**Hand-over note: workshop air station**

The customer is a dealer who fits out garages and joinery shops. He wants a screw compressor mounted on its own air tank, with an air dryer, delivered as one unit. He expects to sell 800 a year.

**What it must do**
- Deliver at least 600 l/min of free air at 10 bar, all day.
- Line pressure may fall to 8 bar before the machine loads again. It must not load more than 15 times an hour at any demand.
- Pressure dew point no higher than 10 °C, for paint guns.
- Run in a dusty room at 5 to 40 °C.
- No more than 70 dB(A) at 1 m, as people work beside it.

**What it must fit**
- His van: at most 2.2 m long and 1.6 m high. The tail lift takes 400 kg.
- Doorways 800 mm wide, passed lengthwise.
- Power: one 400 V three-phase outlet, fused at 16 A, and a 230 V socket.
- Air outlet: G3/4 male thread at the back, for the nut on his hoses. A 5 kg line filter may hang on it, and fitters will pull on it.
- It stands with its back to a wall, 0.5 m away. Filters, oil level, belts (if any) and water drain must be reached from the front.

**Rules**
- Emergency stop 0.6 to 1.7 m above the floor.
- The air tank needs inspection openings and a place for the inspector's stamp. It is tested with water at 1.5 times its safety valve's setting.

**Price**
He wants to sell at about €7,000, so it should cost us no more than €4,200 to make. He would rather have a plain machine than a clever one.

# The design

### What fifteen loadings an hour ask of the tank

I aim for 700 l/min, to have some margin over 600. Loadings peak when the shop draws half the delivery: f = Q/(4·V·Δp). With 700 l/min, 2 bar and 15 an hour, V must be at least 350 l. A shell of 600 mm outside and 1,520 mm long, with two 2:1 dished heads, holds 478 l. That gives 700/(4·478·2) = 0.18 a minute, or 11 an hour.

The other load cases:
- Receiver: safety valve at 11 bar, so 16.5 bar in the test.
- Oil vessel: safety valve at 14 bar.
- Motor: 5.5 kW at 2,920 rpm, 18 N m. It draws 5,500/(1.73·400·0.86·0.88) = 10.5 A.
- Belts: about 700 N between the shafts, an estimate.
- Air outlet: I allow 300 N for a fitter's pull.

### Everything rides on the tank

| Choice | Taken | Alternative | Why it loses |
|---|---|---|---|
| Layout | Tank lying, cabinet and dryer side by side on a deck | Dryer on top of the cabinet | 725 + 710 + 440 = 1,875 mm; limit 1,600 |
| Frame | The tank itself, with feet and saddles | Separate skid | 5.6 m of 60 x 60 x 4 tube add 39 kg, and cost |
| Tank | 478 l | 270 l | 19 loadings an hour |
| Drive | Belts, motor below the element | Motor and element in line | 716 mm long in a 592 mm machine room; at 2,920 rpm the same rotors give 560 l/min |
| Motor control | Star-delta, fixed speed | Frequency converter | Costs more; the tank already limits the loadings |
| Drying | Refrigerated | Heatless desiccant | Blows off about 15%: 700 becomes 595 l/min |

The tank's diameter also leaves room in an 800 mm doorway for what stands out at front and back.

### Belt pull kept inside one frame

Motor and element both bolt to one folded upright of 5 mm steel, so the belt pull never reaches the deck. Its sole stands on four rubber mounts. Pulleys of 125 and 100 mm, 317 mm apart, turn the male rotor at 2,920 · 1.25 = 3,650 rpm. The motor's plate slides 15 mm up and down on a screw; four M12 bolts clamp it.

### Rotors for 700 l/min

Four male lobes run in six female flutes, 55 mm apart. One pair of flutes has 579 mm² of area, so a turn sweeps 4 · 579 · 98 mm = 0.227 l, or 828 l/min. I estimate 97% filling and 87% of that delivered, which makes 700 l/min for 5.4 kW. Tip clearance is 0.06 mm. That asks for a stiff housing, with the discharge casing located by two dowels.

### Oil without a pump

Vessel pressure drives the oil through thermostat, cooler and filter to the rotors. A minimum pressure valve therefore holds about 4 bar in the vessel even when the tank is empty. In a room at 5 °C, cold oil would collect water, so the thermostat lets oil bypass the cooler below about 70 °C. A deflector sends the mixture round the vessel's wall, and a spin-on separator catches the rest of the oil.

### Heat out, noise in

The two fight over every opening. Air enters through slots at the rear right, passes motor and belts, and a fan in a baffle blows it up through the cooler and out of the roof. The baffle keeps the hot air from going round again. Foam 12 mm thick lines five faces. Seven of the cooler's ten tubes take oil, three take air.

### Dry air at a thread that people pull on

The dryer's exchanger is a brazed aluminium stack. At 10 bar, 700 l/min shrink to 64 l/min, which rise through its 38 x 60 mm demister at 0.47 m/s. The outlet screws into the stack's 20 mm port plate. A 2.5 mm steel bracket carries the stack down to the deck, so pull on the outlet does not hang on the dryer's 1 mm wall alone.

### What 800 a year does to the pieces

The volume pays for foundry patterns and a few moulds, but press tools for large panels would weigh on the price. The panels are therefore laser-cut and folded.

| Pieces | Material | Process | What it asks of the shape |
|---|---|---|---|
| Tank shell, heads | P355, 5 mm | Rolled; spun; welded | Backing rings behind the girth seams |
| Saddles, feet, deck | S235, 3, 4 and 2 mm | Laser, folded | Open flanges |
| Cabinet panels, baffle | DC01, 1 and 1.5 mm | Laser, folded, powder-coated | Folded edges for stiffness |
| Upright, sole, motor plate | S235, 5 mm | Laser; upright and plate folded | Slots and holes cut flat |
| Rotor housing, casing, covers | Cast iron | Sand cast, machined | 1.5° draft, 2.5 mm stock |
| Rotors | C45 | Turned, five-axis milled, journals ground | Flutes open to a ball cutter |
| Inlet body, separator and filter heads | Aluminium A356 | Sand cast, milled | Ports on flat faces |
| Valve pistons, caps, thermostat sleeve | Brass C360 | Turned | Round about one axis |
| Oil vessel | P355, shell 4 mm, ends 20 mm | Sawn pipe, flame-cut plate, welded | Bevelled ends |
| Cooler headers and tubes | Aluminium 6063 | Sawn extrusions, brazed | Slots with 0.1 mm braze gap |
| Impeller; controller case | PA6-GF30; PC-ABS | Injection moulded | Draft, even walls |

Bought: motors, belts, pulleys, bearings, seals, filter cartridges, hoses, safety, solenoid and ball valves, switchgear, refrigerant compressor, condensate drain and fasteners.

### Order of assembly

1. Weld, test and coat the tank; fit its safety valve and drain; bolt on the deck.
2. Mesh the rotors, slide them into the housing, then add casing, bearings, covers and inlet valve.
3. Bolt motor and element to the frame, fit pulleys and belts, and lower the drive onto its mounts.
4. Add oil vessel, baffle with fan, left panel, cooler and hoses, then the electrical box, its door and the right panel.
5. Bolt condenser, compressor and exchanger into the dryer before their pipes are joined. Bolt the dryer down and put its hood on.
6. Close front, roof and rear.

### Check against the brief

- **600 l/min at 10 bar:** to be tested; estimate 700.
- **15 loadings an hour:** met by calculation, 11.
- **Dew point 10 °C:** to be tested; estimate about 5 °C.
- **Room 5 to 40 °C:** to be tested. The discharge should run 62 K over the room, so 102 °C at worst, only 8 K below the 110 °C trip.
- **Dust:** not shown. Only the rotors' intake has a filter, and dust on the cooler eats into those 8 K. Mats for the cooling air, changed from the front, must be worked out.
- **70 dB(A):** to be tested.
- **Van and doorway:** met. Length 1,910 mm of 2,200 over the end plugs, height 1,435 mm of 1,600, depth 717 mm of 800 from stop button to condensate hose.
- **400 kg:** met. The pieces add up to about 352 kg dry, some 356 with oil and wiring, which leaves 44 kg for a trolley under it. My budget was 306 kg.
- **16 A outlet:** met in running, about 11 A with fan and controls; the starting peak is to be tested.
- **230 V socket:** met in running, the dryer draws 1.4 A of the 10 A or more that a socket gives.
- **Outlet:** G3/4 male, met. 300 N should move it 0.7 mm, to be tested with the 5 kg filter's 49 N on top.
- **Service from the front:** met for filters, oil level and the tank's water drain; missed for the dryer's automatic drain, whose test button and hose are at the rear. Before release the drain must move out to the dryer's right end, into the free space over the tank, still lower than the exchanger and with its button and hose toward the front. Still to be worked out are a bracket on the deck's end, a way for the water tube and the 230 V cable past the hood, which lifts off upward, and the hose's run over the tank; the model doesn't have this move yet. Filters and separator lie behind one lift-off panel; the oil glass shows through it, and the drain cock is at the front foot. The belts are behind the same panel, but the motor's rear bolts lie 0.5 m deep, so reaching them is to be tested. Blowing out the cooler needs the roof off, and the rear panel before it, as the roof's screws sit inside; they must move to where they turn from outside.
- **Emergency stop:** met, 725 + 420 = 1,145 mm, between 600 and 1,700.
- **Tank rules:** two G2 inspection openings and a stamp boss are there. The shell sees 1.65 · 297.5/5 = 98 MPa in the water test; welds and openings are to be tested.
- **€4,200:** not costed; pieces and hours are still to be priced. Fixed speed, the tank as frame, folded panels and bought cartridges serve it.

Two more weak spots stay open. The motor has only 0.1 kW in hand at 10 bar, by estimate; if it measures worse, a larger rotor pulley must slow the rotors, at the cost of some air. And milling takes an estimated 5.6 hours for the male rotor and 5.8 for the female, or 9,120 hours for 800 machines: it needs no special rotor machine, but it is the first place to look for cost. Form-milled and bought rotors must be compared with it before release.

design.py (build123d, millimetres) builds the pieces and their assembly, and ends with product, the parts list, where each made piece names the folder of its shop programs. Its other words: bodies: what moves as one, the first standing still; joins: how the copies of a body hold; joints: a tree, each at 0 in the pose drawn; stops: copies that meet at the end of a range; couples: gears, screws, belts and cables; followers: pushed along until they touch; springs: their two ends; order: each copy with the way it comes from, and how far; show: about six seconds of the product at work; yearly: how many are made in a year; spec: the ratings, loads, sizes and flows of such a product; drives: what moves each axis; tools: tool points with their payload; harnesses: wires and cables with their ends, holds and runs, cut to length; fills: oil, gas, sand, potting or vacuum in a vessel, not drawn. Part 1 of 8:

FILE: design.py
"""Tank-mounted rotary screw compressor: 5.5 kW, 10 bar, 697 l/min, with refrigerated dryer on a 500 l receiver."""

from collections import namedtuple
from math import acos, asin, atan2, cos, degrees, hypot, pi, radians, sin, sqrt, tan

from build123d import *


X, Y, Z = Vector(1, 0, 0), Vector(0, 1, 0), Vector(0, 0, 1)


def on(point, z_dir=Z, x_dir=None):
    """The place at a point whose z axis runs along z_dir."""
    z_dir = Vector(z_dir).normalized()
    x_dir = x_dir if x_dir is not None else Y if abs(z_dir.X) > 0.5 else X
    return Plane(Vector(point), x_dir, z_dir).location


def spaced(count, pitch):
    return [pitch * (k - (count - 1) / 2) for k in range(count)]


# Threads (G to ISO 228): major diameter, pitch, length of a stud end, depth of a port
Thread = namedtuple("Thread", "d pitch stud port")
G18, G14, G38 = Thread(9.73, 0.907, 7, 8.5), Thread(13.16, 1.337, 9, 12.5), Thread(16.66, 1.337, 11, 13.5)
G12, G34, G2 = Thread(20.96, 1.814, 13, 16), Thread(26.44, 1.814, 14, 17), Thread(59.61, 2.309, 20, 24)
M5, M6, M8, M10, M12, M20 = Thread(5, 0.8, 8, 8), Thread(6, 1, 8, 12), Thread(8, 1.25, 12, 12), Thread(10, 1.5, 15, 15), Thread(12, 1.5, 8, 4), Thread(20, 1, 9.5, 6)
M22, M24, M25, M30 = Thread(22, 1.5, 20, 5), Thread(24, 1.5, 12, 14.5), Thread(25, 1.5, 8, 5), Thread(30, 1.5, 12, 14.5)
UNF34, BSW38, M10_FINE = Thread(19.05, 1.588, 12, 14.5), Thread(9.53, 1.588, 16, 22), Thread(10, 1, 6, 6)
THROUGH = {M6: 6.6, M8: 9}  # clearance holes
RELIEF = 3  # a thread's run-out
CORD, GROOVE_W, GROOVE_H = 2, 2.8, 1.6  # all O-rings are 2 thick
DRAFT, CAST_R, STOCK = 1.5, 3, 2.5  # sand castings: draft, fillets and machining stock

# ---- Receiver: origin in the middle of its axis
TANK_R, TANK_WALL, TANK_X, TANK_Z = 300, 5, -10, 390
SHELL_L, HEAD_SKIRT, HEAD_DISH, SEAM, WELD_LEG = 1520, 18, 150, (12, 2), 5
HEAD_X = SHELL_L / 2
END_SOCKET_D, HEAD_HOLE, END_SOCKET_X = 76, 76.4, HEAD_X + HEAD_SKIRT + HEAD_DISH + 11
FOOT_X, FOOT_Y, FOOT_W, FOOT_T, FOOT_HOLE_Z, FOOT_KNEE, FOOT_SOLE = 615, 260, 60, 4, 27, 48, 50
FOOT_TABS = [(42, 24), (18, -30)]  # degrees from the bottom to the bend, and length outward along the shell
SOCKET_D, SOCKET_PILOT, SOCKET_BORE, SOCKET_H, TALL_SOCKET_H, PILOT_L = 30, 26, {G38: 15.3, G12: 19.15}, 14, 40, 4
TANK_VALVE_X, TANK_DRAIN_X = -698, 668
RISER_X, RISER_Y, RISER_TOP, RISER_D, RISER_BORE, RISER_BEND = 210, 259, 350, 21.3, 14.9, 45
RISER_WAY = [(Y + Z).normalized() * (TANK_R - TANK_WALL - 3), (0, RISER_Y, RISER_Y), (0, RISER_Y, RISER_TOP)]
BACKING_R, BACKING_T, BACKING_W = TANK_R - TANK_WALL - 0.1, 3, 25
BRACKET_T, COCK_Z, COCK_STEM, COCK_TAIL, NOZZLE_L = 3, 46, 24, 28, 28
PLATE_R, BOSS_R = 222, 150  # rating plate and stamp boss, from the axis
RATING_PLATE, PLATE_GAP, DISH_R = (460, 2, 110, 70), 0.2, 400  # radius, thickness, width, height; its gap at the weld; the head's curve along that weld
TANK = Location((TANK_X, 0, TANK_Z))

# ---- Deck and cabinet: origin on the deck, in the middle of its left edge
DECK_X, DECK_Z, DECK_L, DECK_H, DECK_T, HALF = -625, 725, 1175, 155, 2, 310
ARCH_R, RIVET_Y, RIVET_Z, TAB_PLAY = 305, 289, -61, 0.1
SADDLE_X, SADDLE_Y, SADDLE_T = (240, 670, 1130), 140, 3
TANK_INLET_X, TANK_SENSOR_X = 60, 740
CAB_W, WALL_H, ROOF_H, PANEL_T, BAFFLE_T, STRAP_T, LIP = 785, 655, 55, 1, 1.5, 3, 25
INNER = 283  # the side walls end here, behind the front panel
VENT_X, VENT, VENT_PITCH, VENT_COUNT = 97, (35, 80), (40, 88), (4, 6)
FRONT_W, FRONT_D, FRONT_H, FRONT_TILT, PEG_X, PEG_Y = 588, 26, 652, 12, (120, 330), -296
LATCH_X, LATCH_Z, LOCK_X, LOCK_Z, PANEL_HOLE = (64, 556), 593, 749, 325, 22.5
CAM_SEAT = HALF - INNER + PANEL_T
DOOR_X, DOOR_Z, DOOR_D = (594, 784), (3, 651), 25
HINGE_X, HINGE_Y, HINGE_Z, HINGE_H, HINGE_R, HINGE_W = 597, -306, (70, 584), 41, 4.5, 15
KNUCKLE_H, HINGE_STUD_X, HINGE_BOLTS = 22, 28, [(40, z) for z in spaced(2, 12)]
BOX_X, BOX_BACK, BOX_FRONT = 590, -110, -308
BEZEL_X, BEZEL_Z, BEZEL, BEZEL_T, BEZEL_R, STOP_Z = 690, 509, (145, 266), 2, 2, 420
CONTROLLER_Z, CONTROLLER, CONTROLLER_D, CONTROLLER_CUT = 537, (70, 137), 8, (60, 108)
WINDOW, WINDOW_T, WINDOW_SEAT, WINDOW_Y, KEY_Y, KEY_PITCH = (57, 82), 1, 0.6, -7, 41, 14
BOARD, BOARD_R, BOARD_T, BOARD_HOLES, BOARD_SEAT, BACK_SCREW, POST_HOLE = (56, 104), 1, 1.6, (46, 97), 14, 61, 8
CASE_WALL, POST_FLOOR, CASE_DRAFT, BACK, BACK_D, POWER_PLUG_Y, SIGNAL_PLUG_Y, SWITCH_H = 2, 1.6, 1.5, (66, 114), 24, 32, -40, 5
FOAM_T, LINING_Z, BAFFLE_X, BAFFLE_LIP, EXHAUST_Y, EXHAUST_TAPE, WELD_LIP = 12, 7, 190, 15, 262, (50, 3), 15
JAMB_W, SILL_H, DOOR_SEAL_W = 18, 12, 10  # the frame that the door shuts on
SILL_X, SILL_L = (BOX_X + PANEL_T + CAB_W - JAMB_W) / 2, CAB_W - JAMB_W - BOX_X - 2 * PANEL_T
CLEAR, PILOT = 4.8, 3.2  # holes for the 4.2 tapping screws
CABINET = Location((DECK_X, 0, DECK_Z))
CONTROL = CABINET * on((BEZEL_X, -HALF - BEZEL_T - CONTROLLER_D, CONTROLLER_Z), Y)
DOOR_STOP = (HINGE_X - BOX_X - PANEL_T, HINGE_Y - BOX_FRONT)
DOOR_SWING = round(180 - degrees(asin(HINGE_R / hypot(*DOOR_STOP)) + atan2(DOOR_STOP[1], DOOR_STOP[0])), 1)
POWER_PINS = ["24V", "0V", "ENABLE", "LINE", "DELTA", "STAR", "FAN", "LOAD"]  # the controller's two plugs
SIGNAL_PINS = ["LOOP", "PRESSURE", "TEMP", "RETURN", "STOP", "PHASES"]

# ---- Belt drive, in the cabinet
DRIVE_X, DRIVE_Y, MOTOR_Z, FRAME_T, FRAME_HALF, MOUNT_H = 305, 105, 195, 5, 165, 30
MOUNTS = [(x, DRIVE_Y + y) for x in (275, 630) for y in (-145, 145)]
B5_FLANGE, B5_SPIGOT, B5_T, B5_SQUARE = 300, 230, 12, 265 / sqrt(2)  # IEC 132 B5
MOTOR_SHAFT_D, MOTOR_KEY, MOTOR_KEY_AT = 38, (10, 8, 63), (14, 0, -41)
MOTOR_PULLEY, ROTOR_PULLEY, BELT_L, PULLEY_X, GROOVES = 125, 100, 987, -22, (8, 20)
BELT_RUN = BELT_L - pi * (MOTOR_PULLEY + ROTOR_PULLEY) / 2
CENTRES = round((BELT_RUN + sqrt(BELT_RUN**2 - 2 * (MOTOR_PULLEY - ROTOR_PULLEY) ** 2)) / 4)
TAKE_UP, TAKE_UP_AT, PLATE_TOP, LUG_Z, LUG_T = (-15, 15), (27, -110), 165, 203, 10
NUT_STRAP_W = 28
MOTOR = CABINET * Pos(DRIVE_X, DRIVE_Y, MOTOR_Z)  # on the motor's axis, in the upright's face

# ---- Screw element: origin on the male rotor's axis, in the mounting face
ROTOR_GAP, MALE_LOBES, FEMALE_LOBES, ROTOR_X, ROTOR_L, WRAP = 55, 4, 6, 32, 98, 300
MALE_PITCH_R = ROTOR_GAP * MALE_LOBES / (MALE_LOBES + FEMALE_LOBES)
FEMALE_PITCH_R = ROTOR_GAP - MALE_PITCH_R
LOBE_H, ROOT_H, LEAD_R, LEAD_ANGLE, MALE_TIP_R, FEMALE_TIP_R = 13, 1.5, 22, 30, 2, 1.7
FLANK_PLAY, TIP_PLAY, END_PLAY = 0.04, 0.06, (0.14, 0.06)
MALE_R, FEMALE_R = MALE_PITCH_R + LOBE_H + TIP_PLAY, FEMALE_PITCH_R + ROOT_H - FLANK_PLAY + TIP_PLAY  # the housing's bores
# A male and a female flute hold 579 mm2, so a turn sweeps 0.227 l: 827 l/min at 3650 rpm. The inlet port shuts 337 (male) and 361 degrees (female) after the mesh,
# when the chamber is largest, at 97% of both flutes: that traps 805 l/min, of which 87%, 700 l/min, are delivered at 10 bar.
# The discharge port opens at a volume ratio of 4.8: the gas takes 4.5 kW, and with blow hole, oil, bearings and belts the motor gives 5.4.
Bearing = namedtuple("Bearing", "bore outside width race shoulder x")  # race: over the inner ring; shoulder: of the rotor; x: where the inlet end's ring begins
NU205, NU204 = Bearing(25, 52, 15, 31.5, 30, 3), Bearing(20, 47, 14, 26.5, 27, 0)
K5, SHIM, SHAFT_PLAY = 0.011, 1, (1, 0.2)  # journals over their nominal size; play of the rotors in the end walls, inlet and discharge
DRIVE_D, DRIVE_L, KEY_X, ROTOR_KEY, KEY_DEPTH = 22, 52, -37, (6, 6, 22), 3.5
SEAL, SEAL_X, TRACK_L = (30, 40, 7), -13, 17  # the seal runs on a hardened ring
MID, HOUSING_L, CASING_L, CASING_WALL = ROTOR_GAP / 2, ROTOR_X + ROTOR_L, 50, 22
SHOULDER_X, NUT_X, SHAFT_NUT_H = HOUSING_L + CASING_WALL - SHIM, HOUSING_L + CASING_L - 0.5, 9
BARREL_R, JOINT_R, LUG_R, LUG_LEAN, FLANGE_W, FLANGE_T, COVER_T, SPOT = 43, 47, 9, 65, ROTOR_GAP + 130, 16, 12, 2
ROTOR_AXES = [(0, 0), (ROTOR_GAP, 0)]
FLANGE_BOLTS = [(y, z) for y in (-48, ROTOR_GAP + 48) for z in (-43, 43)]
COVER_BOLTS = [(-38, 0), (ROTOR_GAP + 38, 0), *[(y, z) for y in (0, ROTOR_GAP) for z in (-38, 38)]]
CASING_BOLTS = [(-48, 0), (ROTOR_GAP + 48, 0), *[(y, z) for y in (0, ROTOR_GAP) for z in (-48, 48)]]
SPIGOT_PLAY, HOSE_SEAT, JET_L, OIL_GROOVE, DOME_H, THRUST_PLAY, SPACER_H = 0.05, 18, 8, 4, 19, 0.5, 2
CLIP_T, CLIP_EYE = 1.6, (0, 11, 4.8)  # the cable clip on the bearing cover
DOWEL, DOWELS, GALLERY, OIL_RETURN = (8, 20), [(MID, 39), (ROTOR_GAP + 37, -24)], (-34, -22), (MID, 29)
INLET_X, INLET_Z, INLET_PAD, INLET_BOLTS, INLET_D = 54, 56, (92, 64), (76, 30), 44
INLET_ARC_R, INLET_ARC_W, INLET_ARC_DEPTH, INLET_ARCS = 25.5, 13, 6, [(25, 245), (155, -185)]  # round the male and the female axis: start and sweep
OIL_PAD_X, OIL_PAD_Y, OIL_PAD_Z, OIL_PAD_R = (65, 105), -58, (-36, 19), 10
INJECTION, SCAVENGE = (80, OIL_PAD_Y, GALLERY[1]), (94, OIL_PAD_Y, 8)  # both feed a male groove that has left the inlet port
DISCHARGE, CHEST_Z = (18, -25, -66), -92
PORT_R, PORT_DEPTH, PORT_FLOOR = 3, 17, -20
DISCHARGE_PORT = {  # the tongue between the wings covers the mesh, which is open to the inlet
    "male wing": [(20.5, -1), (11, -19), (25.5, -22)],
    "bridge": [(17, -15.5), (17, -22), (39, -23), (39, -16.5)],
    "female wing": [(37, -4), (29.5, -25), (48, -19)],
}
OIL_FEED_D, NOZZLE_D = 6, 2.5
VALVE_H, VALVE_HALF, VALVE_SEAT, VALVE_LIFT, VALVE_SQUARE, VALVE_BOLTS, VALVE_FOOT_T = 48, 36, -28, 10, 65, 52, 9
VALVE_ROOM, VALVE_MOUTH, SPIGOT_D, SPIGOT_L, GUIDE_T, VALVE_COVER_T = 50, 32, 42, 22, 29, 12
CYLINDER_D, ROD_D, STEM_D, PISTON_T, PISTON_SEAL, GUIDE_SEAL, ROD_SEAL, DISC_T, UNLOADER_SPRING_Z, DISC_SPRING_Z = 36, 16, 8, 16, 12.5, 28, 14, 5, 19, 4
NECK_R, VALVE_FLANGE, SQUARE_R, STEM_PLAY, INLET_SEAL, COVER_SEAL = 25, 68, 5, 0.15, 48, 40
DISC_SEAL, DISC_NOSE, COVER_SINK = (26, 38, 2), (28, 2), 6
ELEMENT = MOTOR * Pos(0, 0, CENTRES)
MALE, FEMALE = ELEMENT * on((0, 0, 0), X), ELEMENT * on((0, ROTOR_GAP, 0), X)
INLET = ELEMENT * Pos(INLET_X, MID, INLET_Z)
UNLOADER = INLET * on((0, 0, VALVE_H), Y)

# ---- Oil vessel: origin on its axis, on the deck
VESSEL_X, VESSEL_Y, VESSEL_D, VESSEL_WALL, VESSEL_FOOT_T, VESSEL_H = 448, -190, 170, 4, 20, 300
LID_D, VESSEL_LID_T, LID_SPIGOT, WELD_BEVEL, HEAD_Y = 180, 20, 3, 3, -6
SKIRT_D, SKIRT_WALL, SKIRT_H, SWIRL_R, SWIRL_H, SWIRL_ARC, SWIRL_START = 80, 2, 90, (42, 79), 30, 100, 120
VESSEL_TOP = VESSEL_H - VESSEL_LID_T + LID_SPIGOT
VESSEL_BOLTS, SIGHT_Z = (200, 120), 120
VESSEL_PORTS = {"glass": (-Y, SIGHT_Z), "oil": (-X, 48)}
OIL_DRAIN, OIL_DRAIN_D, OIL_DRAIN_LUG_W, FLOOR_HOLE, OIL_COCK_STEM = (110, 0, VESSEL_FOOT_T / 2), 8, 26, (70, 0, VESSEL_FOOT_T), 16
LID_PORTS = {"inlet": (DRIVE_X + HOUSING_L + DISCHARGE[0] - VESSEL_X, 63), "safety": (-63, 20 + HEAD_Y), "filler": (62, -20 + HEAD_Y)}
WET_AIR, HEAD_BOLTS, HEAD_FOOT_T, SEPARATOR_H, SEPARATOR_HALF = (0, 23), [(side * x, y) for side in (-1, 1) for x, y in ((34, -62), (39, 28))], 11, 60, 45
CAN_SEAT_R, VALVE_BARREL_R, PORT_BOSS_R = 38, 22, {G18: 10, G38: 14, G12: 17}  # of the two cast heads
STANDPIPE, STANDPIPE_SEAT, STANDPIPE_Z, SCAVENGE_Z, PILOT_Z = (16, 12, 80), (15, 7), 40.5, 43, 22
MPV_Z, MPV_SEAT, MPV_FACE, MPV_LIFT, MPV_OUT, MPV_D, MPV_PISTON_D, MPV_SEAL_Z, MPV_SPRING_Z, SHUTTER_L = 25, 18, 75, 6, -28, 14, 16, 26, 34, 22
FILTER_Y, FILTER_Z, FILTER_H, FILTER_BACK, FILTER_FACE = -235, 242, 93, -42, 38
STAT_Y, STAT_FLOOR, STAT_LIFT, STAT_TRAVEL, SLEEVE_L, SLEEVE_WEB, SLEEVE_BORE, VALVE_BORE = 22, 20, 10, 13, 39, 26, 21, 24
CAP_POCKET, CAP_POCKET_D, CAP_VENT, CAP_NECK, CAP_HEX, CAP_NOSE, CAP_SPRING_D = 7, 17.5, 2, (27.8, RELIEF), (27, 4, 13), 39, 15.5
OIL_PORT_Z = 28
OIL_PORTS = {"through": (35, OIL_PORT_Z), "cooled": (STAT_Y, OIL_PORT_Z + SLEEVE_L), "out": (0, OIL_PORT_Z)}
FILTER_BOLTS = [OIL_PORTS["out"], (54, OIL_PORTS["cooled"][1])]
NIPPLES, NIPPLE_H, NIPPLE_COLLAR, SHUTTER_SEAL = {"Separator nipple": (M24, 27, 18), "Filter nipple": (UNF34, 22, 11)}, 16, 1.5, 11
SEPARATOR_RING, FILTER_RING = (16, 30.5, 6), (14, 29, 5)  # grooves that spread the flow under the two cans: radii and depth
VESSEL = CABINET * Pos(VESSEL_X, VESSEL_Y, 0)
LID = VESSEL * Pos(0, 0, VESSEL_H)
SEPARATOR = LID * Pos(0, HEAD_Y, 0)  # off the vessel's axis, so that the can clears the discharge hose by 6
MPV = SEPARATOR * on((0, -MPV_SEAT, MPV_Z), -Y)
FILTER = CABINET * Pos(BAFFLE_X + BAFFLE_T - FILTER_BACK, FILTER_Y, FILTER_Z)
THERMOSTAT = FILTER * Pos(0, STAT_Y, STAT_FLOOR)

# ---- Cooler (seven oil tubes, three air tubes) and fan, which keep the discharge 62 K and the delivered air 14 K over the room
TUBES, OIL_TUBES, TUBE_T, TUBE_H, FIN_H, CORE_L, SIDE_T = 10, 7, 5, 66, 10, 438, 2
TUBE_PITCH = TUBE_T + FIN_H
CORE_W, HEADER_W, HEADER_H, HEADER_T, HEADER_R, HEADER_CAP_T = TUBES * TUBE_PITCH + FIN_H, 46, 92, 9, 3, 6  # 10 bar bend the headers' walls with 32 MPa
PARTITION_X, PARTITION_SLOT = (OIL_TUBES - TUBES / 2) * TUBE_PITCH, HEADER_T + HEADER_R  # the slot is as deep as the bore's corners
OIL_BOSS_X, AIR_BOSS_X, BOSS_H, COOLER_DROP, COOLER_SCREWS = -5, 52, 16, 45, (192, 380)
BOSS_Y, BOSS_Z = (CORE_L + HEADER_W) / 2, -HEADER_H / 2 - BOSS_H
TUBE_L, TUBE_R, TUBE_PORT, TUBE_PORTS, PORT_PITCH, BRAZE_GAP = CORE_L + 2 * HEADER_T + 2, 2, (3, 1.5), 24, 2.6, 0.1
COOLER_X, FAN_Y, FAN_Z, FAN_D, FAN_DEPTH, FAN_BOLTS, FAN_MOTOR_BOLTS, GUARD_T = 107.5, 50, 230, 300, 125, (392, 30), (50, 30), 2.5
FAN_RING_D, FAN_RING_W, FAN_BRACKET_W, FAN_BRACKET_T, FAN_THREAD_L = FAN_D + 8, 50, 60, 6, 12
BLADES, BLADE_SECTOR, HUB_R, HUB_DEPTH, HUB_WALL, HUB_DRAFT, BLADE_ROOT_R, IMPELLER_Z, IMPELLER_SEAT = 7, 44, 50, 32, 3, 0.7, 1.5, 108, 9
FAN_NUT_Z, FAN_STUD_L, WASHER_T, FAN_LEAD = IMPELLER_Z + HUB_WALL, 12.5, 1.6, (-50, 0, 18)
BLADE = [(-29, 1.6, 1.4), (-19.7, 3, 2), (-12, 3.6, 2.2), (-6, 3.2, 2.1), (-1.5, 2, 1.6)]  # from the trailing to the leading edge: height, thickness at hub and tip
BLADE_ANGLES = spaced(len(BLADE), BLADE_SECTOR / (len(BLADE) - 1))
COOLER = CABINET * Pos(COOLER_X, 0, WALL_H - COOLER_DROP)
FAN = CABINET * on((BAFFLE_X, FAN_Y, FAN_Z), X)

# ---- Switchgear
GEAR_X, GEAR_Z, GEAR_PLATE, GEAR_SCREWS, GEAR_T, STANDOFF = 687, 365, (176, 520), (120, 500), 1.5, 10
RAIL_X, RAIL_Y, RAIL_L, RAIL_SCREWS = 14, (170, 37, -93, -208), 144, 110
DUCT_X, DUCT, DUCT_SCREWS, DUCT_WALL, DUCT_CATCH, LANES_Y = -74, (25, 480, 60), 400, 1.5, 4, (232, 102, -28, -157)  # the wires run between the rails, in lanes
GLANDS = {"temperature": 645, "solenoid": 668, "fan": 691, "motor": 725, "pressure": 760}
GLAND_Z, SUPPLY_AT, FAN_GLAND_AT, DECK_EARTH_AT, DOOR_EARTH_AT = 52, (-160, 622), (-88, 20), (635, -200), (645, 390)
INTERLOCK_AT, INTERLOCK_SIZE, INTERLOCK_SCREWS, INTERLOCK_TRAVEL = (730, -267, WALL_H - PANEL_T - 17), (22, 34, 26), 34, 5  # the door switch
LOCK_WASHERS = {4: (4.3, 8, 0.5), 5: (5.3, 10, 0.6), 6: (6.4, 11, 0.7)}  # DIN 6798 A, pressed flat; their teeth cut through the coat
TRANSFORMER_AT, TRANSFORMER_SCREWS, TERMINAL, TERMINAL_PITCH, RING_T, TIE_H = (705, -240), (64, 64), (6, 50, 46), 6.2, 0.8, 5
TRANSFORMER_PINS, TRANSFORMER_PITCH = "T1 T2 PE 0V_BOND 0V SECONDARY", 7  # the 0 V end of its winding has two clamps
GEAR = CABINET * on((GEAR_X, BOX_BACK - STANDOFF - GEAR_T, GEAR_Z), -Y)

# The circuit. Each device has its rail, its place along it, its size, and the nets on its upper and lower terminals.
# A contactor's first pole is its coil, its last the contact that locks star and delta against each other.
Device = namedtuple("Device", "rail x size above below")
CONTACTOR = (45, 78, 86)
DEVICES = {
    "Fan breaker": Device(0, -49, (45, 80, 76), "F1 F2 F3", "L1 L2 L3"),
    "Control fuse holder": Device(0, -17, (17.5, 80, 66), "24V", "SECONDARY"),
    "Isolator": Device(0, 19.5, (54, 82, 70), "S1 S2 S3", "L1 L2 L3"),
    "Earth block": Device(0, 59.5, (24, *TERMINAL[1:]), "- - - PE", "PE_DECK PE_DOOR PE_FAN PE_MOTOR"),
    "Line contactor": Device(1, 46, CONTACTOR, "LINE L1 L2 L3 -", "0V M1 M2 M3 -"),
    "Delta contactor": Device(1, 0, CONTACTOR, "DELTA_COIL L1 L2 L3 STAR", "0V W2 U2 V2 STAR_COIL"),
    "Star contactor": Device(1, -46, CONTACTOR, "STAR_COIL - - - DELTA", "0V W2 U2 V2 DELTA_COIL"),
    "Fan contactor": Device(2, -46, CONTACTOR, "FAN F1 F2 F3 -", "0V FAN_U FAN_V FAN_W -"),
    "Phase relay": Device(2, -11.5, (22.5, 72, 66), "F1 F2 F3", "24V - PHASES"),
    "Primary fuse holder": Device(2, 11.5, (20, 72, 60), "L1 L2", "T1 T2"),
    "Overload relay": Device(2, 46, (45, 72, 90), "- M1 M2 M3 STOP", "- U1 V1 W1 READY"),
}
FIELD = {  # the row of terminals
    "temperature": "SCREEN TEMP RETURN", "solenoid": "LOAD 0V", "transformer": "PE_CORE PE_0V", "fan": "FAN_U FAN_V FAN_W PE", "motor": "W2 U2 V2 U1 V1 W1 PE", "pressure": "LOOP PRESSURE SCREEN",
}
EARTHED = ("PE", "SCREEN")  # terminals whose names begin so have a foot that bonds them to their rail
TERMINALS = [(cable, net) for cable, nets in FIELD.items() for net in nets.split()]
TERMINAL_X = {terminal: RAIL_X + TERMINAL_PITCH * (k - (len(TERMINALS) - 1) / 2) for k, terminal in enumerate(TERMINALS)}
PRESSURE_SENSOR_L, TEMPERATURE_SENSOR_L, PROBE_L, SCAVENGE_VALVE_L, TUBE_FITTING_L = 55, 32, 22, 36, 20
MOTOR_BOX, MOTOR_BOX_Z, MOTOR_BOX_TOP, MOTOR_BOX_WALL, MOTOR_LID_SCREWS, MOTOR_GLAND_Y, MOTOR_BOARD_X = (110, 105), 232, 182, 4, (94, 89), 155, 25

# ---- Dryer: origin on the deck, at its front left corner
DRYER_X, DRYER_W, DRYER_D, DRYER_H, COVER_LIP, HOOD_PLAY = 825, 350, 500, 440, 10, 0.5
GRILLE_X, GRILLE_Z, GRILLE, MESH = 160, 126, (250, 222), 12.5
CONSOLE_X, CONSOLE_Z, DISPLAY_AT, SWITCH_AT = (22, 169), (281, 420), (115, 370), (115, 312)
SWITCH_TABS, CONSOLE_EARTH_AT = (11, 14), (60, 300)
GRID, GRID_PITCH, WINDOW_X, WINDOW_Z = 40, 45, 295.5, (54, 203)
PORT_Z, AIR_IN_X, AIR_OUT_X = 241, 228, 183
COIL_Y, COIL_DEPTH, COIL_TUBES, COIL_PITCH, COIL_D, COIL_BORE, COIL_FINS, COIL_FIN_PITCH, COIL_FIN_T = 20.5, 25, 8, 28, 8, 6.2, 127, 2, 0.2
COIL_W, COIL_H, END_PLATE_H, SHROUD_Y = (COIL_FINS - 1) * COIL_FIN_PITCH + COIL_FIN_T, COIL_TUBES * COIL_PITCH, 250, 70
COIL_SCREW, SHROUD_SCREW_Y, SHROUD_SCREWS, DRYER_FAN_Y, DRYER_FAN_SCREWS = (12, 56), SHROUD_Y - 13, 190, 125, 104
COIL_END, COIL_Z = GRILLE_X + COIL_W / 2 + 10, [GRILLE_Z + z for z in spaced(COIL_TUBES, COIL_PITCH)]
POT_X, POT_Y, POT_SHELL, POT_H, POT_FEET, POT_FOOT_Z, GROMMET_H = 150, 370, (180, 136), 170, (170, 100), 12, 17
STUB_X, STUB_Z, TEE_Y, TEE_SEAT, BYPASS_H, PIPE_X, DISCHARGE_Y, SUCTION_Y, DRIER_Y, DRIER_D = 55, 130, 270, 5, 45, 325, 205, 215, 90, 19
SWITCH_TEE_X, BRANCH_SEAT, TRAP_Z, PRESSURE_SWITCH_H, SLEEVE_D, JACKET_HOLE = 265, 6, 85, 90, 20, 22
TRANSITION_D, TRANSITION_L, TRANSITION_JOINT, TRANSITION_SEAT, PIPE_SEAT = 10, 90, 30, 6, 8
LOOP_X, LOOP_Z, LOOP, LOOP_TURNS, LOOP_PITCH, CAPILLARY_D, CAPILLARY_TIES = 125, 7, (65, 50), 4, 2.4, 2, (172, 218)  # the capillary's coil
STACK_X, STACK_Z, STACK, LAYERS, LAYER_T, SHEET_T, PORT_PLATE_T, BACK_PLATE_T, PAD_T = 38, 222, (214, 180), 9, 5, 1.5, 20, 10, 5
STACK_IN, STACK_OUT = (AIR_IN_X - STACK_X, PORT_Z - STACK_Z), (AIR_OUT_X - STACK_X, PORT_Z - STACK_Z)
STACK_PORTS = {"liquid": (20, 20), "suction": (20, 160), "drain": (107, 18), "probe": (107, 122)}
DEMISTER, DEMISTER_AT, DEMISTER_PLAY, SUMP_RIM = (38, 60), (107, 82), 0.4, 24
STACK_SCREWS, STACK_EAR, LANES, LANE_W, LANE_ENDS, CHAMBER = [(175, 39), (91.5, -7), (20, 187), (194, 187)], 15, [(10, 40), (134, 49)], 70, (31, 149), (90, 124, 10, 132)
OUTLET_HEX, OUTLET_SEAT, OUTLET_L, OUTLET_BORE = (32, 18.5, 30.5), 32.5, 16, 18
JACKET, JACKET_R, JACKET_WALL, PAD_HOLES = (STACK[0] + 19, STACK[1] + 2 * STACK_EAR + 19), 10, 8, [(33, STACK_IN), (33, STACK_OUT), *[(12, at) for at in STACK_SCREWS]]
STACK_T = PORT_PLATE_T + LAYERS * (LAYER_T + SHEET_T) + SHEET_T + BACK_PLATE_T
DRAIN_AT, DRAIN_BODY, DRAIN_DOME_Y, DRAIN_BUTTON, HOSE_TAIL_L, HANGER_X, HANGER_Z = (261, 492, 87), (42, 80, 60), -64, (0, -6, 82), 34, 297.5, 214
DRAIN_SCREWS, DRAIN_INLET, DRAIN_INLET_WAY, DRAIN_INLET_L, LEAD_AT = [(11, -DRAIN_BODY[1], z) for z in (13, 45)], Vector(0, DRAIN_DOME_Y, 85), -X.rotate(Axis.Z, 30), 26, (315, 400)
SHELF_Z, SHELF_D, SHELF_TIE_Y, SHELF_TIE_PITCH = END_PLATE_H + 2 * PANEL_T, 110, 100, 25  # the grille's top carries the terminals
BLOCK_X, BLOCK_Y, BLOCK, BLOCK_PITCH, POLE_PITCH, DRYER_EARTH_AT = 205, 35, (12.5, 45, 30), 12.7, 5, (13, 290)
CLAMPS = [(x, y, BLOCK[2]) for y in spaced(2, 12) for x in spaced(3, 4)]  # of one distribution block
FUSE_X, FUSE, FUSE_SCREWS = 85, (14, 30, 24), 26
POT_LEAD, CHARGING_STUB, DRAIN_LEAD, DRAIN_LEAD_WAY = (-98, -44, 106), (0, -95, 85), (8, -14, -14), Vector(0.6, 0, -0.8)
# The dryer's circuit. Each net has a distribution block of its own, and each core a clamp of its own in that block.
# L_IN goes from the lead through fuse and switch to L, N_IN through the switch to N; the pressure switch passes L on to L_POT and L_FAN.
DRYER_NETS = dict(zip("L L_POT L_IN N_IN N L_FAN PE".split(), spaced(7, BLOCK_PITCH)))
DRYER_CABLES = {"drain": "L N PE", "compressor": "L_POT N PE", "lead": "L_IN N_IN PE", "fan": "L_FAN N PE", "pressure switch": "L L_FAN L_POT"}
DRYER_CORES = {"console": "PE L_IN N_IN L N", "earth": "PE", **DRYER_CABLES}
STAND_T, STAND_X, STAND_Z, STAND_DEPTH, STAND_FOOT, STAND_NOTCH = 2.5, (2.5, DRYER_W - 2.5), (192, 436), 38, 45, (250, 230)  # the exchanger's bracket
STAND_WINDOW, STAND_WINDOW_Z = (300, 106), 332
STACK_Y = DRYER_D - PANEL_T - STAND_T - PAD_T
DRYER_BOLTS, STAND_BOLTS = [(100, 472), (40, 150), (270, 150)], [(DRYER_W / 2 + x, 472) for x in spaced(2, 272)]
DRYER = CABINET * Pos(DRYER_X, -HALF, 0)
EXCHANGER = DRYER * on((STACK_X, STACK_Y, STACK_Z), -Y)

# Hose ends: thread, across flats, height of collar and of nut, tube, height of an elbow's axis, its bend, ferrule, hose outside and inside
HoseEnd = namedtuple("HoseEnd", "thread af collar nut tube stand bend ferrule_d ferrule_l hose bore")
OIL_END = HoseEnd(G38, 22, 2, 22, 12, 39, 16, 21, 28, 17, 9)
AIR_END = HoseEnd(G12, 27, 2, 22, 15, 45, 22, 25, 38, 21, 12)
HOT_END = HoseEnd(G34, 32, 2, 30, 23, 0, 0, 32, 30, 27, 19)
DRYER_END = HoseEnd(G34, 32, 11.5, 34.5, 15, 77.5, 28, 25, 40, 21, 12)

# M5 bolts that hold the walls and the transformer on the deck's clinch nuts
WALL_BOLTS = {
    "left foot": [(15, y, PANEL_T) for y in (-230, -60, 170)],
    "right foot": [(CAB_W - 15, y, PANEL_T) for y in (-60, 90, 240)],
    "baffle foot": [(BAFFLE_X + 16, y, BAFFLE_T) for y in (-260, -120, 260)],
    "box foot": [(BOX_X + 15, y, PANEL_T) for y in (-255, -185)],
    "transformer foot": [(TRANSFORMER_AT[0] + sx * TRANSFORMER_SCREWS[0] / 2, TRANSFORMER_AT[1] + sy * TRANSFORMER_SCREWS[1] / 2, 2) for sx in (-1, 1) for sy in (-1, 1)],
}
CLINCH_HOLE = {5: 6.4, 8: 10.5}
CLINCH_NUTS = [*[p[:2] for points in WALL_BOLTS.values() for p in points], *[(x, PEG_Y) for x in PEG_X], *[(DRYER_X + x, y - HALF) for x, y in DRYER_BOLTS + STAND_BOLTS]]

# Tapping screws: the way their heads face, and where they bear
SCREW_Z, SCREW_EDGE = (70, 585), 13
CABINET_SCREWS = {
    "box side": (X, [(CAB_W, BOX_BACK - 15, z) for z in (40, 640)]),
    "rear left": (-X, [(0, HALF - SCREW_EDGE, z) for z in SCREW_Z]),
    "rear right": (X, [(CAB_W, HALF - SCREW_EDGE, z) for z in SCREW_Z]),
    "cooler left": (Z, [(COOLER_X - COOLER_SCREWS[0] / 2, s * COOLER_SCREWS[1] / 2, WALL_H + SIDE_T) for s in (-1, 1)]),
    "cooler right": (Z, [(COOLER_X + COOLER_SCREWS[0] / 2, s * COOLER_SCREWS[1] / 2, WALL_H + SIDE_T) for s in (-1, 1)]),
    "interlock": (-Z, [(INTERLOCK_AT[0] + x, INTERLOCK_AT[1] + INTERLOCK_SIZE[2] / 2, WALL_H - PANEL_T - 2) for x in (-INTERLOCK_SCREWS / 2, INTERLOCK_SCREWS / 2)]),
    "roof right": (-Z, [(CAB_W - 14, y, WALL_H - PANEL_T) for y in (-60, 240)]),
    "roof left": (-Z, [(BAFFLE_X + 16, y, WALL_H - BAFFLE_T) for y in (-255, 255)]),
}
DRYER_SCREWS = {
    "cover left": (-X, [(0, y, z) for y in (14, DRYER_D - 13) for z in (28, 330)]),
    "cover right": (X, [(DRYER_W, y, z) for y in (14, DRYER_D - 13) for z in (28, 330)]),
    "console": (-Y, [(DISPLAY_AT[0] + 3, 0, CONSOLE_Z[1] - 11)]),
    "drain bracket": (Y, [(HANGER_X + x, DRYER_D, HANGER_Z) for x in spaced(2, 57)]),
    "coil foot": (Z, [(GRILLE_X + s * (COIL_W / 2 + COIL_SCREW[0]), COIL_SCREW[1], 2 * PANEL_T) for s in (-1, 1)]),
    "coil top": (Z, [(GRILLE_X + s * (COIL_W / 2 + COIL_SCREW[0]), COIL_SCREW[1], SHELF_Z) for s in (-1, 1)]),
    "shroud left": (-X, [(GRILLE_X - COIL_W / 2 - 2 * PANEL_T, SHROUD_SCREW_Y, GRILLE_Z + z) for z in spaced(2, SHROUD_SCREWS)]),
    "shroud right": (X, [(GRILLE_X + COIL_W / 2 + 2 * PANEL_T, SHROUD_SCREW_Y, GRILLE_Z + z) for z in spaced(2, SHROUD_SCREWS)]),
    "block": (Z, [(BLOCK_X + x, BLOCK_Y, SHELF_Z + 1) for x in spaced(2, RAIL_SCREWS)]),
    "fuse": (Z, [(FUSE_X + x, BLOCK_Y, SHELF_Z + 2) for x in spaced(2, FUSE_SCREWS)]),
    "fan foot": (Z, [(GRILLE_X + x, DRYER_FAN_Y, PANEL_T + 2) for x in spaced(2, DRYER_FAN_SCREWS)]),
}
HEX_HEADS = ("roof left", "roof right", "cover left", "cover right", "drain bracket")  # these are turned by a spanner
EARTHING = ("box side", "rear left", "rear right", "roof left", "roof right", "cover left", "cover right")  # these earth their panels through serrated washers

# Folded fins
Fin = namedtuple("Fin", "thickness pitch height count length")
FINS = {"Cooler fin": Fin(0.2, 1.5, FIN_H, 288, TUBE_H), "Exchanger fin": Fin(0.2, 1.25, LAYER_T, 56, 100)}

# Coil springs: wire, outside, active coils, free and fitted length
Coil = namedtuple("Coil", "wire outer coils free fitted")
SPRINGS = {
    "Unloader spring": Coil(2, 24, 4, 42, 30),
    "Disc spring": Coil(0.5, 7, 14, 40, 30),
    "Pressure valve spring": Coil(2, 15, 7, 37.5, 30),
    "Shutter spring": Coil(0.5, 7, 6, 20, 8),
    "Thermostat spring": Coil(1.5, 15, 8, 45, 33),
}


# ======== Features

def block(x0, x1, y0, y1, z0, z1, mode=Mode.ADD):
    add(Solid.make_box(x1 - x0, y1 - y0, z1 - z0, Plane((x0, y0, z0))), mode=mode)


def boss(d, points, way, length, mode=Mode.ADD):
    add([Solid.make_cylinder(d / 2, length, Plane(on(p, way))) for p in points], mode=mode)


def bore(d, points, way, depth):
    """Through holes, or blind ones with a flat floor."""
    boss(d, points, way, depth, Mode.SUBTRACT)


# Machined pieces have a hole table. Each row is what one tool leaves: a drilled hole with its point, a flat floor, a fit, a lead-in, or a thread.
Cut = namedtuple("Cut", "kind d points way depth pitch", defaults=(0,))


def drilled(d, points, way, depth):
    return [Cut("drill", d, points, way, depth)]


def sunk(d, points, way, depth):
    return [Cut("flat", d, points, way, depth)]


def lead_in(d, points, way, width):
    return [Cut("chamfer", d, points, way, width)]


def fitted(d, points, way, depth, lead=0.5):
    """Bored; or reamed, if it is small."""
    return [*drilled(round(d - 0.2, 1), points, way, depth + 1) * (d <= 13), Cut("fit", d, points, way, depth), *lead_in(d, points, way, lead) * bool(lead)]


def core_size(thread):
    return round(thread.d - thread.pitch, 1) if thread.d < 14 else round(2 * (thread.d - thread.pitch)) / 2


def threaded(thread, points, way, depth, deeper=None):
    """A thread, drilled three pitches deeper."""
    core = (drilled if thread.d < 26.5 else sunk)(core_size(thread), points, way, depth + (deeper or round(3 * thread.pitch)))
    return [*core, Cut("tap", thread.d, points, way, depth, thread.pitch)]


def tapped_through(thread, points, way, thickness):
    """The tap goes two pitches past the wall."""
    return threaded(thread, points, way, round(thickness + 2 * thread.pitch + 0.5), round(1.5 * thread.pitch + 0.5))


def ported(thread, point, way, passage, depth):
    """A pipe thread with room for the tap, and the passage behind it."""
    return threaded(thread, [point], way, thread.port, round(2 * thread.pitch)) + drilled(passage, [point], way, depth)


def machine(holes):
    for kind, d, points, way, depth, _ in holes:
        tip = {"drill": [(d / 2, depth), (0, depth + 0.3 * d)], "chamfer": [(d / 2, depth), (0, depth)]}.get(kind)
        if tip:
            mouth = d / 2 + depth * (kind == "chamfer")
            hole = Solid.revolve(Face(Wire.make_polygon([(r, 0, z) for r, z in [(0, 0), (mouth, 0), *tip]])), 360, Axis.Z)
            add([on(p, way) * hole for p in points], mode=Mode.SUBTRACT)
        else:
            bore(d, points, way, depth)


def turned(profile, mode=Mode.ADD):
    """A closed profile of (radius, z), turned about z."""
    revolve(Face(Wire.make_polygon([(r, 0, z) for r, z in profile])), Axis.Z, mode=mode)


def stepped(z, *steps, edge=0.5):
    """A round from z upward through steps of (diameter, end), its outer edges broken."""
    radii, profile = [0, *(d / 2 for d, _ in steps), 0], [(0, z)]
    for before, r, after, (_, end) in zip(radii, radii[1:], radii[2:], steps):
        profile += [(r - edge, z), (r, z + edge)] if 0 < edge < r - before else [(r, z)]
        profile += [(r, end - edge), (r - edge, end)] if 0 < edge < r - after else [(r, end)]
        z = end
    turned([*profile, (0, z)])


def hollow(d, z0, z1):
    bore(d, [(0, 0, z0)], Z, z1 - z0)


def groove(inside, outside, z0, z1):
    turned([(inside / 2, z0), (outside / 2, z0), (outside / 2, z1), (inside / 2, z1)], Mode.SUBTRACT)


def seal_groove(bore_d, z):
    """Takes an O-ring that seals in a bore of that size."""
    groove(bore_d - 2 * GROOVE_H, bore_d, z - GROOVE_W / 2, z + GROOVE_W / 2)


def seal_lead(bore_d, z, way=1):
    """The taper that leads an O-ring into a bore whose mouth at z opens along way, as two corners of a profile."""
    return [(bore_d / 2, z - way * CORD), (bore_d / 2 + 0.7, z)]


def relief(thread, shoulder, way):
    """The run-out of an outside thread, which lies from the shoulder along way."""
    groove(round(thread.d - 1.5 * thread.pitch, 1), thread.d, *sorted((shoulder, shoulder + way * RELIEF)))


def hexagon(af, z0, z1, mode=Mode.ADD):
    with BuildSketch(Plane.XY.offset(z0)) as flats:
        RegularPolygon(af / 2, 6, major_radius=False)
    extrude(flats.sketch, z1 - z0, mode=mode)


def pad(size, radius, place, height, mode=Mode.ADD, taper=0, pitch=(0, 0), count=(1, 1)):
    """A rectangle with round corners, or a grid of them, raised from a place."""
    with BuildSketch(mode=Mode.PRIVATE) as outline:
        RectangleRounded(*size, radius) if radius else Rectangle(*size)
    solid = extrude(outline.sketch, height, taper=taper, mode=Mode.PRIVATE).solid()
    add([place * cell * solid for cell in GridLocations(*pitch, *count).local_locations], mode=mode)


def cutout(size, radius, place, depth, **grid):
    pad(size, radius, place, depth, Mode.SUBTRACT, **grid)


def prism(corners, place, height, radius=0, mode=Mode.ADD):
    with BuildSketch(Plane(place)) as outline:
        Polygon(*corners, align=None)
        if radius:
            fillet(outline.vertices(), radius)
    extrude(outline.sketch, height, dir=Plane(place).z_dir, mode=mode)


def corners(size, z=0):
    return [(sx * size[0] / 2, sy * size[1] / 2, z) for sx in (-1, 1) for sy in (-1, 1)]


def route(points, radius):
    """The centre line through the points, each corner bent to the radius."""
    points = [Vector(p) for p in points]
    edges, start = [], points[0]
    for before, corner, after in zip(points, points[1:], points[2:]):
        a, b = (before - corner).normalized(), (after - corner).normalized()
        half = radians(a.get_angle(b)) / 2
        reach, crown = radius / tan(half), corner + (a + b).normalized() * (radius / sin(half) - radius)
        if (corner + a * reach - start).length > 1e-4:
            edges.append(Edge.make_line(start, corner + a * reach))
        start = corner + b * reach
        edges.append(Edge.make_three_point_arc(corner + a * reach, crown, start))
    return Wire([*edges, Edge.make_line(start, points[-1])])


def tube(path, d, inside):
    start = Plane(path @ 0, z_dir=path % 0)
    add(Solid.sweep(Face(Wire.make_circle(d / 2, start), [Wire.make_circle(inside / 2, start)]), path))


def strap(points, t, width, across):
    """Flat bar bent along a centre line, to an inside radius of one thickness."""
    path = route(points, 1.5 * t)
    add(Solid.sweep(Face.make_rect(width, t, Plane(path @ 0, across, path % 0)), path))


def flange(a, b, out, up, t, leg, wings=(0, 0)):
    """A square bend of inside radius t round the outside corner a-b. The sheet arrives along out and leaves along up; wings lengthen the leg past a and b."""
    a, b = Vector(a), Vector(b)
    along, length = (b - a).normalized(), (b - a).length
    with BuildSketch(Plane(a, out, out.cross(up))) as bend:
        with Locations((-2 * t, 2 * t)):
            Circle(2 * t)
            Circle(t, mode=Mode.SUBTRACT)
            Rectangle(2 * t, 2 * t, align=(Align.MIN, Align.MAX), mode=Mode.INTERSECT)
    extrude(bend.sketch, length, dir=along)
    with BuildSketch(Plane(a - along * wings[0] + up * 2 * t, out, out.cross(up))) as flat:
        Rectangle(t, leg - 2 * t, align=(Align.MAX, Align.MIN))
    extrude(flat.sketch, length + sum(wings), dir=along)


def tray(low, high, up, t, legs, closed=False):
    """A sheet whose outer face spans low to high, with flanges folded toward up.
    legs: {"+x": leg, or (leg, from, to) if it is shorter than its edge}; closed: the flanges meet at the corners."""
    axes = dict(zip("xyz", (X, Y, Z)))
    normal = next(n for n in axes if abs(axes[n].dot(up)) > 0.5)
    outer = {n: (low[k], high[k]) for k, n in enumerate(axes)}
    flat = {n: (a + 2 * t * ("-" + n in legs), b - 2 * t * ("+" + n in legs)) for n, (a, b) in outer.items()}
    flat[normal] = sorted((outer[normal][0], outer[normal][0] + t * up.dot(axes[normal])))
    block(*flat["x"], *flat["y"], *flat["z"])
    for (sign, side), leg in legs.items():
        edge = next(n for n in axes if n not in (side, normal))
        leg, start, end = leg if isinstance(leg, tuple) else (leg, *flat[edge])
        corner = axes[normal] * outer[normal][0] + axes[side] * outer[side][sign == "+"]
        wings = [(t - 0.2) * (closed and s + edge in legs) for s in "-+"]
        flange(corner + axes[edge] * start, corner + axes[edge] * end, axes[side] * (1 if sign == "+" else -1), up, t, leg, wings)


def screw_holes(d, *uses, shift=(0, 0, 0)):
    for use in uses:
        head, points = {**CABINET_SCREWS, **DRYER_SCREWS}[use]
        bore(d, [Vector(p) + Vector(shift) for p in points], -head, 8)


def on_tank(deck_x):
    """A place along the deck, measured from the receiver's middle."""
    return deck_x + DECK_X - TANK_X

def on_head(r):
    """The place on the left head that lies r above the axis, with z along the normal."""
    rise = sqrt(1 - (r / TANK_R) ** 2)
    return TANK * on((-HEAD_X - HEAD_SKIRT - HEAD_DISH * rise, 0, r), (-rise / HEAD_DISH, 0, r / TANK_R**2), Y)


# ======== Receiver

# Openings in the shell: diameter, degrees from the rear over the top, place along it
SHELL_HOLES = [
    *[(SOCKET_PILOT + 0.1, 90, x) for x in (TANK_VALVE_X, on_tank(TANK_INLET_X), on_tank(TANK_SENSOR_X))],
    (SOCKET_PILOT + 0.1, 270, TANK_DRAIN_X),
    (RISER_D + 0.4, 45, RISER_X),
]


def make_tank_shell():
    with BuildPart() as p:
        boss(2 * TANK_R, [(-SHELL_L / 2, 0, 0)], X, SHELL_L)
        bore(2 * (TANK_R - TANK_WALL), [(-SHELL_L / 2, 0, 0)], X, SHELL_L)
        for d, turn, x in SHELL_HOLES:
            bore(d, [(x, 0, 0)], Y.rotate(Axis.X, turn), TANK_R + 1)
    return p.part


def make_tank_head():
    """A 2:1 ellipsoidal head with a straight skirt."""
    with BuildPart() as p:
        with BuildSketch(Plane.XZ):
            for wall, mode in ((0, Mode.ADD), (TANK_WALL, Mode.SUBTRACT)):
                with BuildLine():
                    dish = EllipticalCenterArc((0, HEAD_SKIRT), TANK_R - wall, HEAD_DISH - wall, 0, arc_size=90)
                    Polyline(dish @ 1, (0, 0), (TANK_R - wall, 0), dish @ 0)
                make_face(mode=mode)
            Rectangle(HEAD_HOLE, 2 * TANK_R, mode=Mode.SUBTRACT)
        revolve(axis=Axis.Z)
    return p.part


def make_backing_ring():
    """Lies behind the root of a girth seam."""
    with BuildPart() as p:
        Cylinder(BACKING_R, BACKING_W)
        Hole(BACKING_R - BACKING_T)
    return p.part


def make_girth_seam():
    """The crown of the weld between shell and head."""
    width, height = SEAM
    with BuildPart() as p:
        with BuildSketch(Plane.XZ):
            with BuildLine():
                crown = ThreePointArc((TANK_R, -width / 2), (TANK_R + height, 0), (TANK_R, width / 2))
                Line(crown @ 1, crown @ 0)
            make_face()
        revolve(axis=Axis.Z)
    return p.part


def make_end_seam():
    """The fillet weld round an end socket; origin as the head's."""
    r, toe = END_SOCKET_D / 2, END_SOCKET_D / 2 + WELD_LEG
    root, foot = (HEAD_SKIRT + HEAD_DISH * sqrt(1 - (at / TANK_R) ** 2) for at in (r, toe))
    with BuildPart() as p:
        turned([(r, root), (toe, foot), (r, root + WELD_LEG)])
    return p.part


def make_valve_seam():
    """The fillet weld round the safety valve's socket; origin as the socket's."""
    r = SOCKET_D / 2
    with BuildPart() as p:
        turned([(r, -1), (r + WELD_LEG + 1, -1), (r, WELD_LEG)])
        bore(2 * TANK_R, [(-SOCKET_D, 0, -TANK_R)], X, 2 * SOCKET_D)
    return p.part


def make_end_socket():
    with BuildPart() as p:
        stepped(-G2.port, (END_SOCKET_D, 0), edge=1)
        Hole(G2.d / 2)  # G2 inspection opening
        machine(lead_in(G2.d, [(0, 0, 0)], -Z, 0.5))
    return p.part


def make_socket(height, thread=G12):
    """A weld-in socket; its shoulder stands on the wall."""
    with BuildPart() as p:
        stepped(-PILOT_L, (SOCKET_PILOT, 0), (SOCKET_D, height))
        hollow(SOCKET_BORE[thread], -PILOT_L, height)
        hollow(thread.d, height - thread.port, height)
    return p.part


def make_riser():
    """Takes the air from the receiver up through the deck; G1/2 at its top."""
    shoulder = (0, RISER_Y, RISER_TOP - G12.stud)
    with BuildPart() as p:
        tube(route([*RISER_WAY[:2], shoulder], RISER_BEND), RISER_D, RISER_BORE)
        tube(route([shoulder, RISER_WAY[2]], 0), G12.d, RISER_BORE)
    return p.part


def make_foot():
    """Origin on the floor under the receiver's axis. Both legs end in tabs that lie on the shell."""
    half, tabs = FOOT_T / 2, []
    for bend, length in FOOT_TABS:
        seat = Pos(0, 0, TANK_Z) * Rot(-bend - degrees(length / 2 / TANK_R), 0, 0)
        tabs.append([(seat * Pos(0, y, -TANK_R - half)).position for y in spaced(2, length)])
    with BuildPart() as p:
        strap([*tabs[0], (0, half - FOOT_Y, FOOT_KNEE), (0, half - FOOT_Y, half), (0, FOOT_SOLE - FOOT_Y, half), *tabs[1][::-1]], FOOT_T, FOOT_W, X)
        with BuildSketch(Plane.XZ.offset(FOOT_Y)):
            with Locations((0, FOOT_HOLE_Z)):
                SlotOverall(16, 11, rotation=90)
        extrude(amount=-FOOT_T, mode=Mode.SUBTRACT)
        bore(12, [(0, half + FOOT_SOLE / 2 - FOOT_Y, 0)], Z, FOOT_T)  # anchor hole
    return p.part


def make_saddle():
    """Origin in the middle of its top face."""
    drop = DECK_Z - DECK_T - TANK_Z
    with BuildPart() as p:
        tray((-20, -200, 0), (20, 200, 0), -Z, SADDLE_T, {"-x": 100})
        bore(2 * TANK_R, [(-21, 0, -drop)], X, 10)
        bore(10.5, [(0, y, 0) for y in (-SADDLE_Y, SADDLE_Y)], -Z, SADDLE_T)
        bore(14, [(DRYER_X + STAND_BOLTS[1][0] - SADDLE_X[2], STAND_BOLTS[1][1] - HALF, 0)], -Z, SADDLE_T)  # room for one of the dryer's nuts
    return p.part


def make_rating_plate():
    """Rolled to lie across the head."""
    radius, t, width, height = RATING_PLATE
    with BuildPart() as p:
        with BuildSketch(Plane.YZ.rotated((0, -degrees(width / 2 / radius), 0))):
            with Locations((0, radius + t / 2)):
                Rectangle(height, t)
        add(Pos(0, 0, -radius) * revolve(axis=Axis.Y, revolution_arc=degrees(width / radius), mode=Mode.PRIVATE))
    return p.part


def make_plate_seam():
    """The fillet weld along one end of the rating plate; origin as the plate's. Its root follows the dish."""
    radius, t, width, height = RATING_PLATE
    edge = Pos(0, 0, -radius) * Rot(0, degrees(width / 2 / radius), 0) * Pos(0, 0, radius)
    with BuildPart() as p:
        prism([(0, -t), (2 * WELD_LEG - t, -t), (t, t), (0, t)], edge * on((0, height / 2, 0), -Y), height)
        bore(2 * DISH_R, [(edge * Pos(-t, 0, PLATE_GAP / 2 - DISH_R)).position], edge.x_axis.direction, 3 * WELD_LEG)
    return p.part


def make_stamp_boss():
    """Takes the inspector's stamp."""
    with BuildPart() as p:
        stepped(0, (22, 5), edge=1)
        hollow(12, 3, 5)
    return p.part


def make_drain_bracket():
    """Origin on the floor, in the middle of the foot's outer face."""
    cock = TANK_DRAIN_X - FOOT_X
    with BuildPart() as p:
        tray((-FOOT_W / 2 - 2 * BRACKET_T, -BRACKET_T, 4), (cock + 24, -BRACKET_T, 92), Y, BRACKET_T, {"-x": 30})
        ends = p.edges().filter_by(Axis.Y).group_by(Axis.X)[-1].sort_by(Axis.Z)
        chamfer(ends[-1], 25)
        fillet(p.edges().filter_by(Axis.Y).group_by(Axis.X)[-1].sort_by(Axis.Z)[0], 8)
        bore(11, [(0, 0, FOOT_HOLE_Z)], -Y, BRACKET_T)
        bore(13.5, [(cock, 0, COCK_Z)], -Y, BRACKET_T)
    return p.part
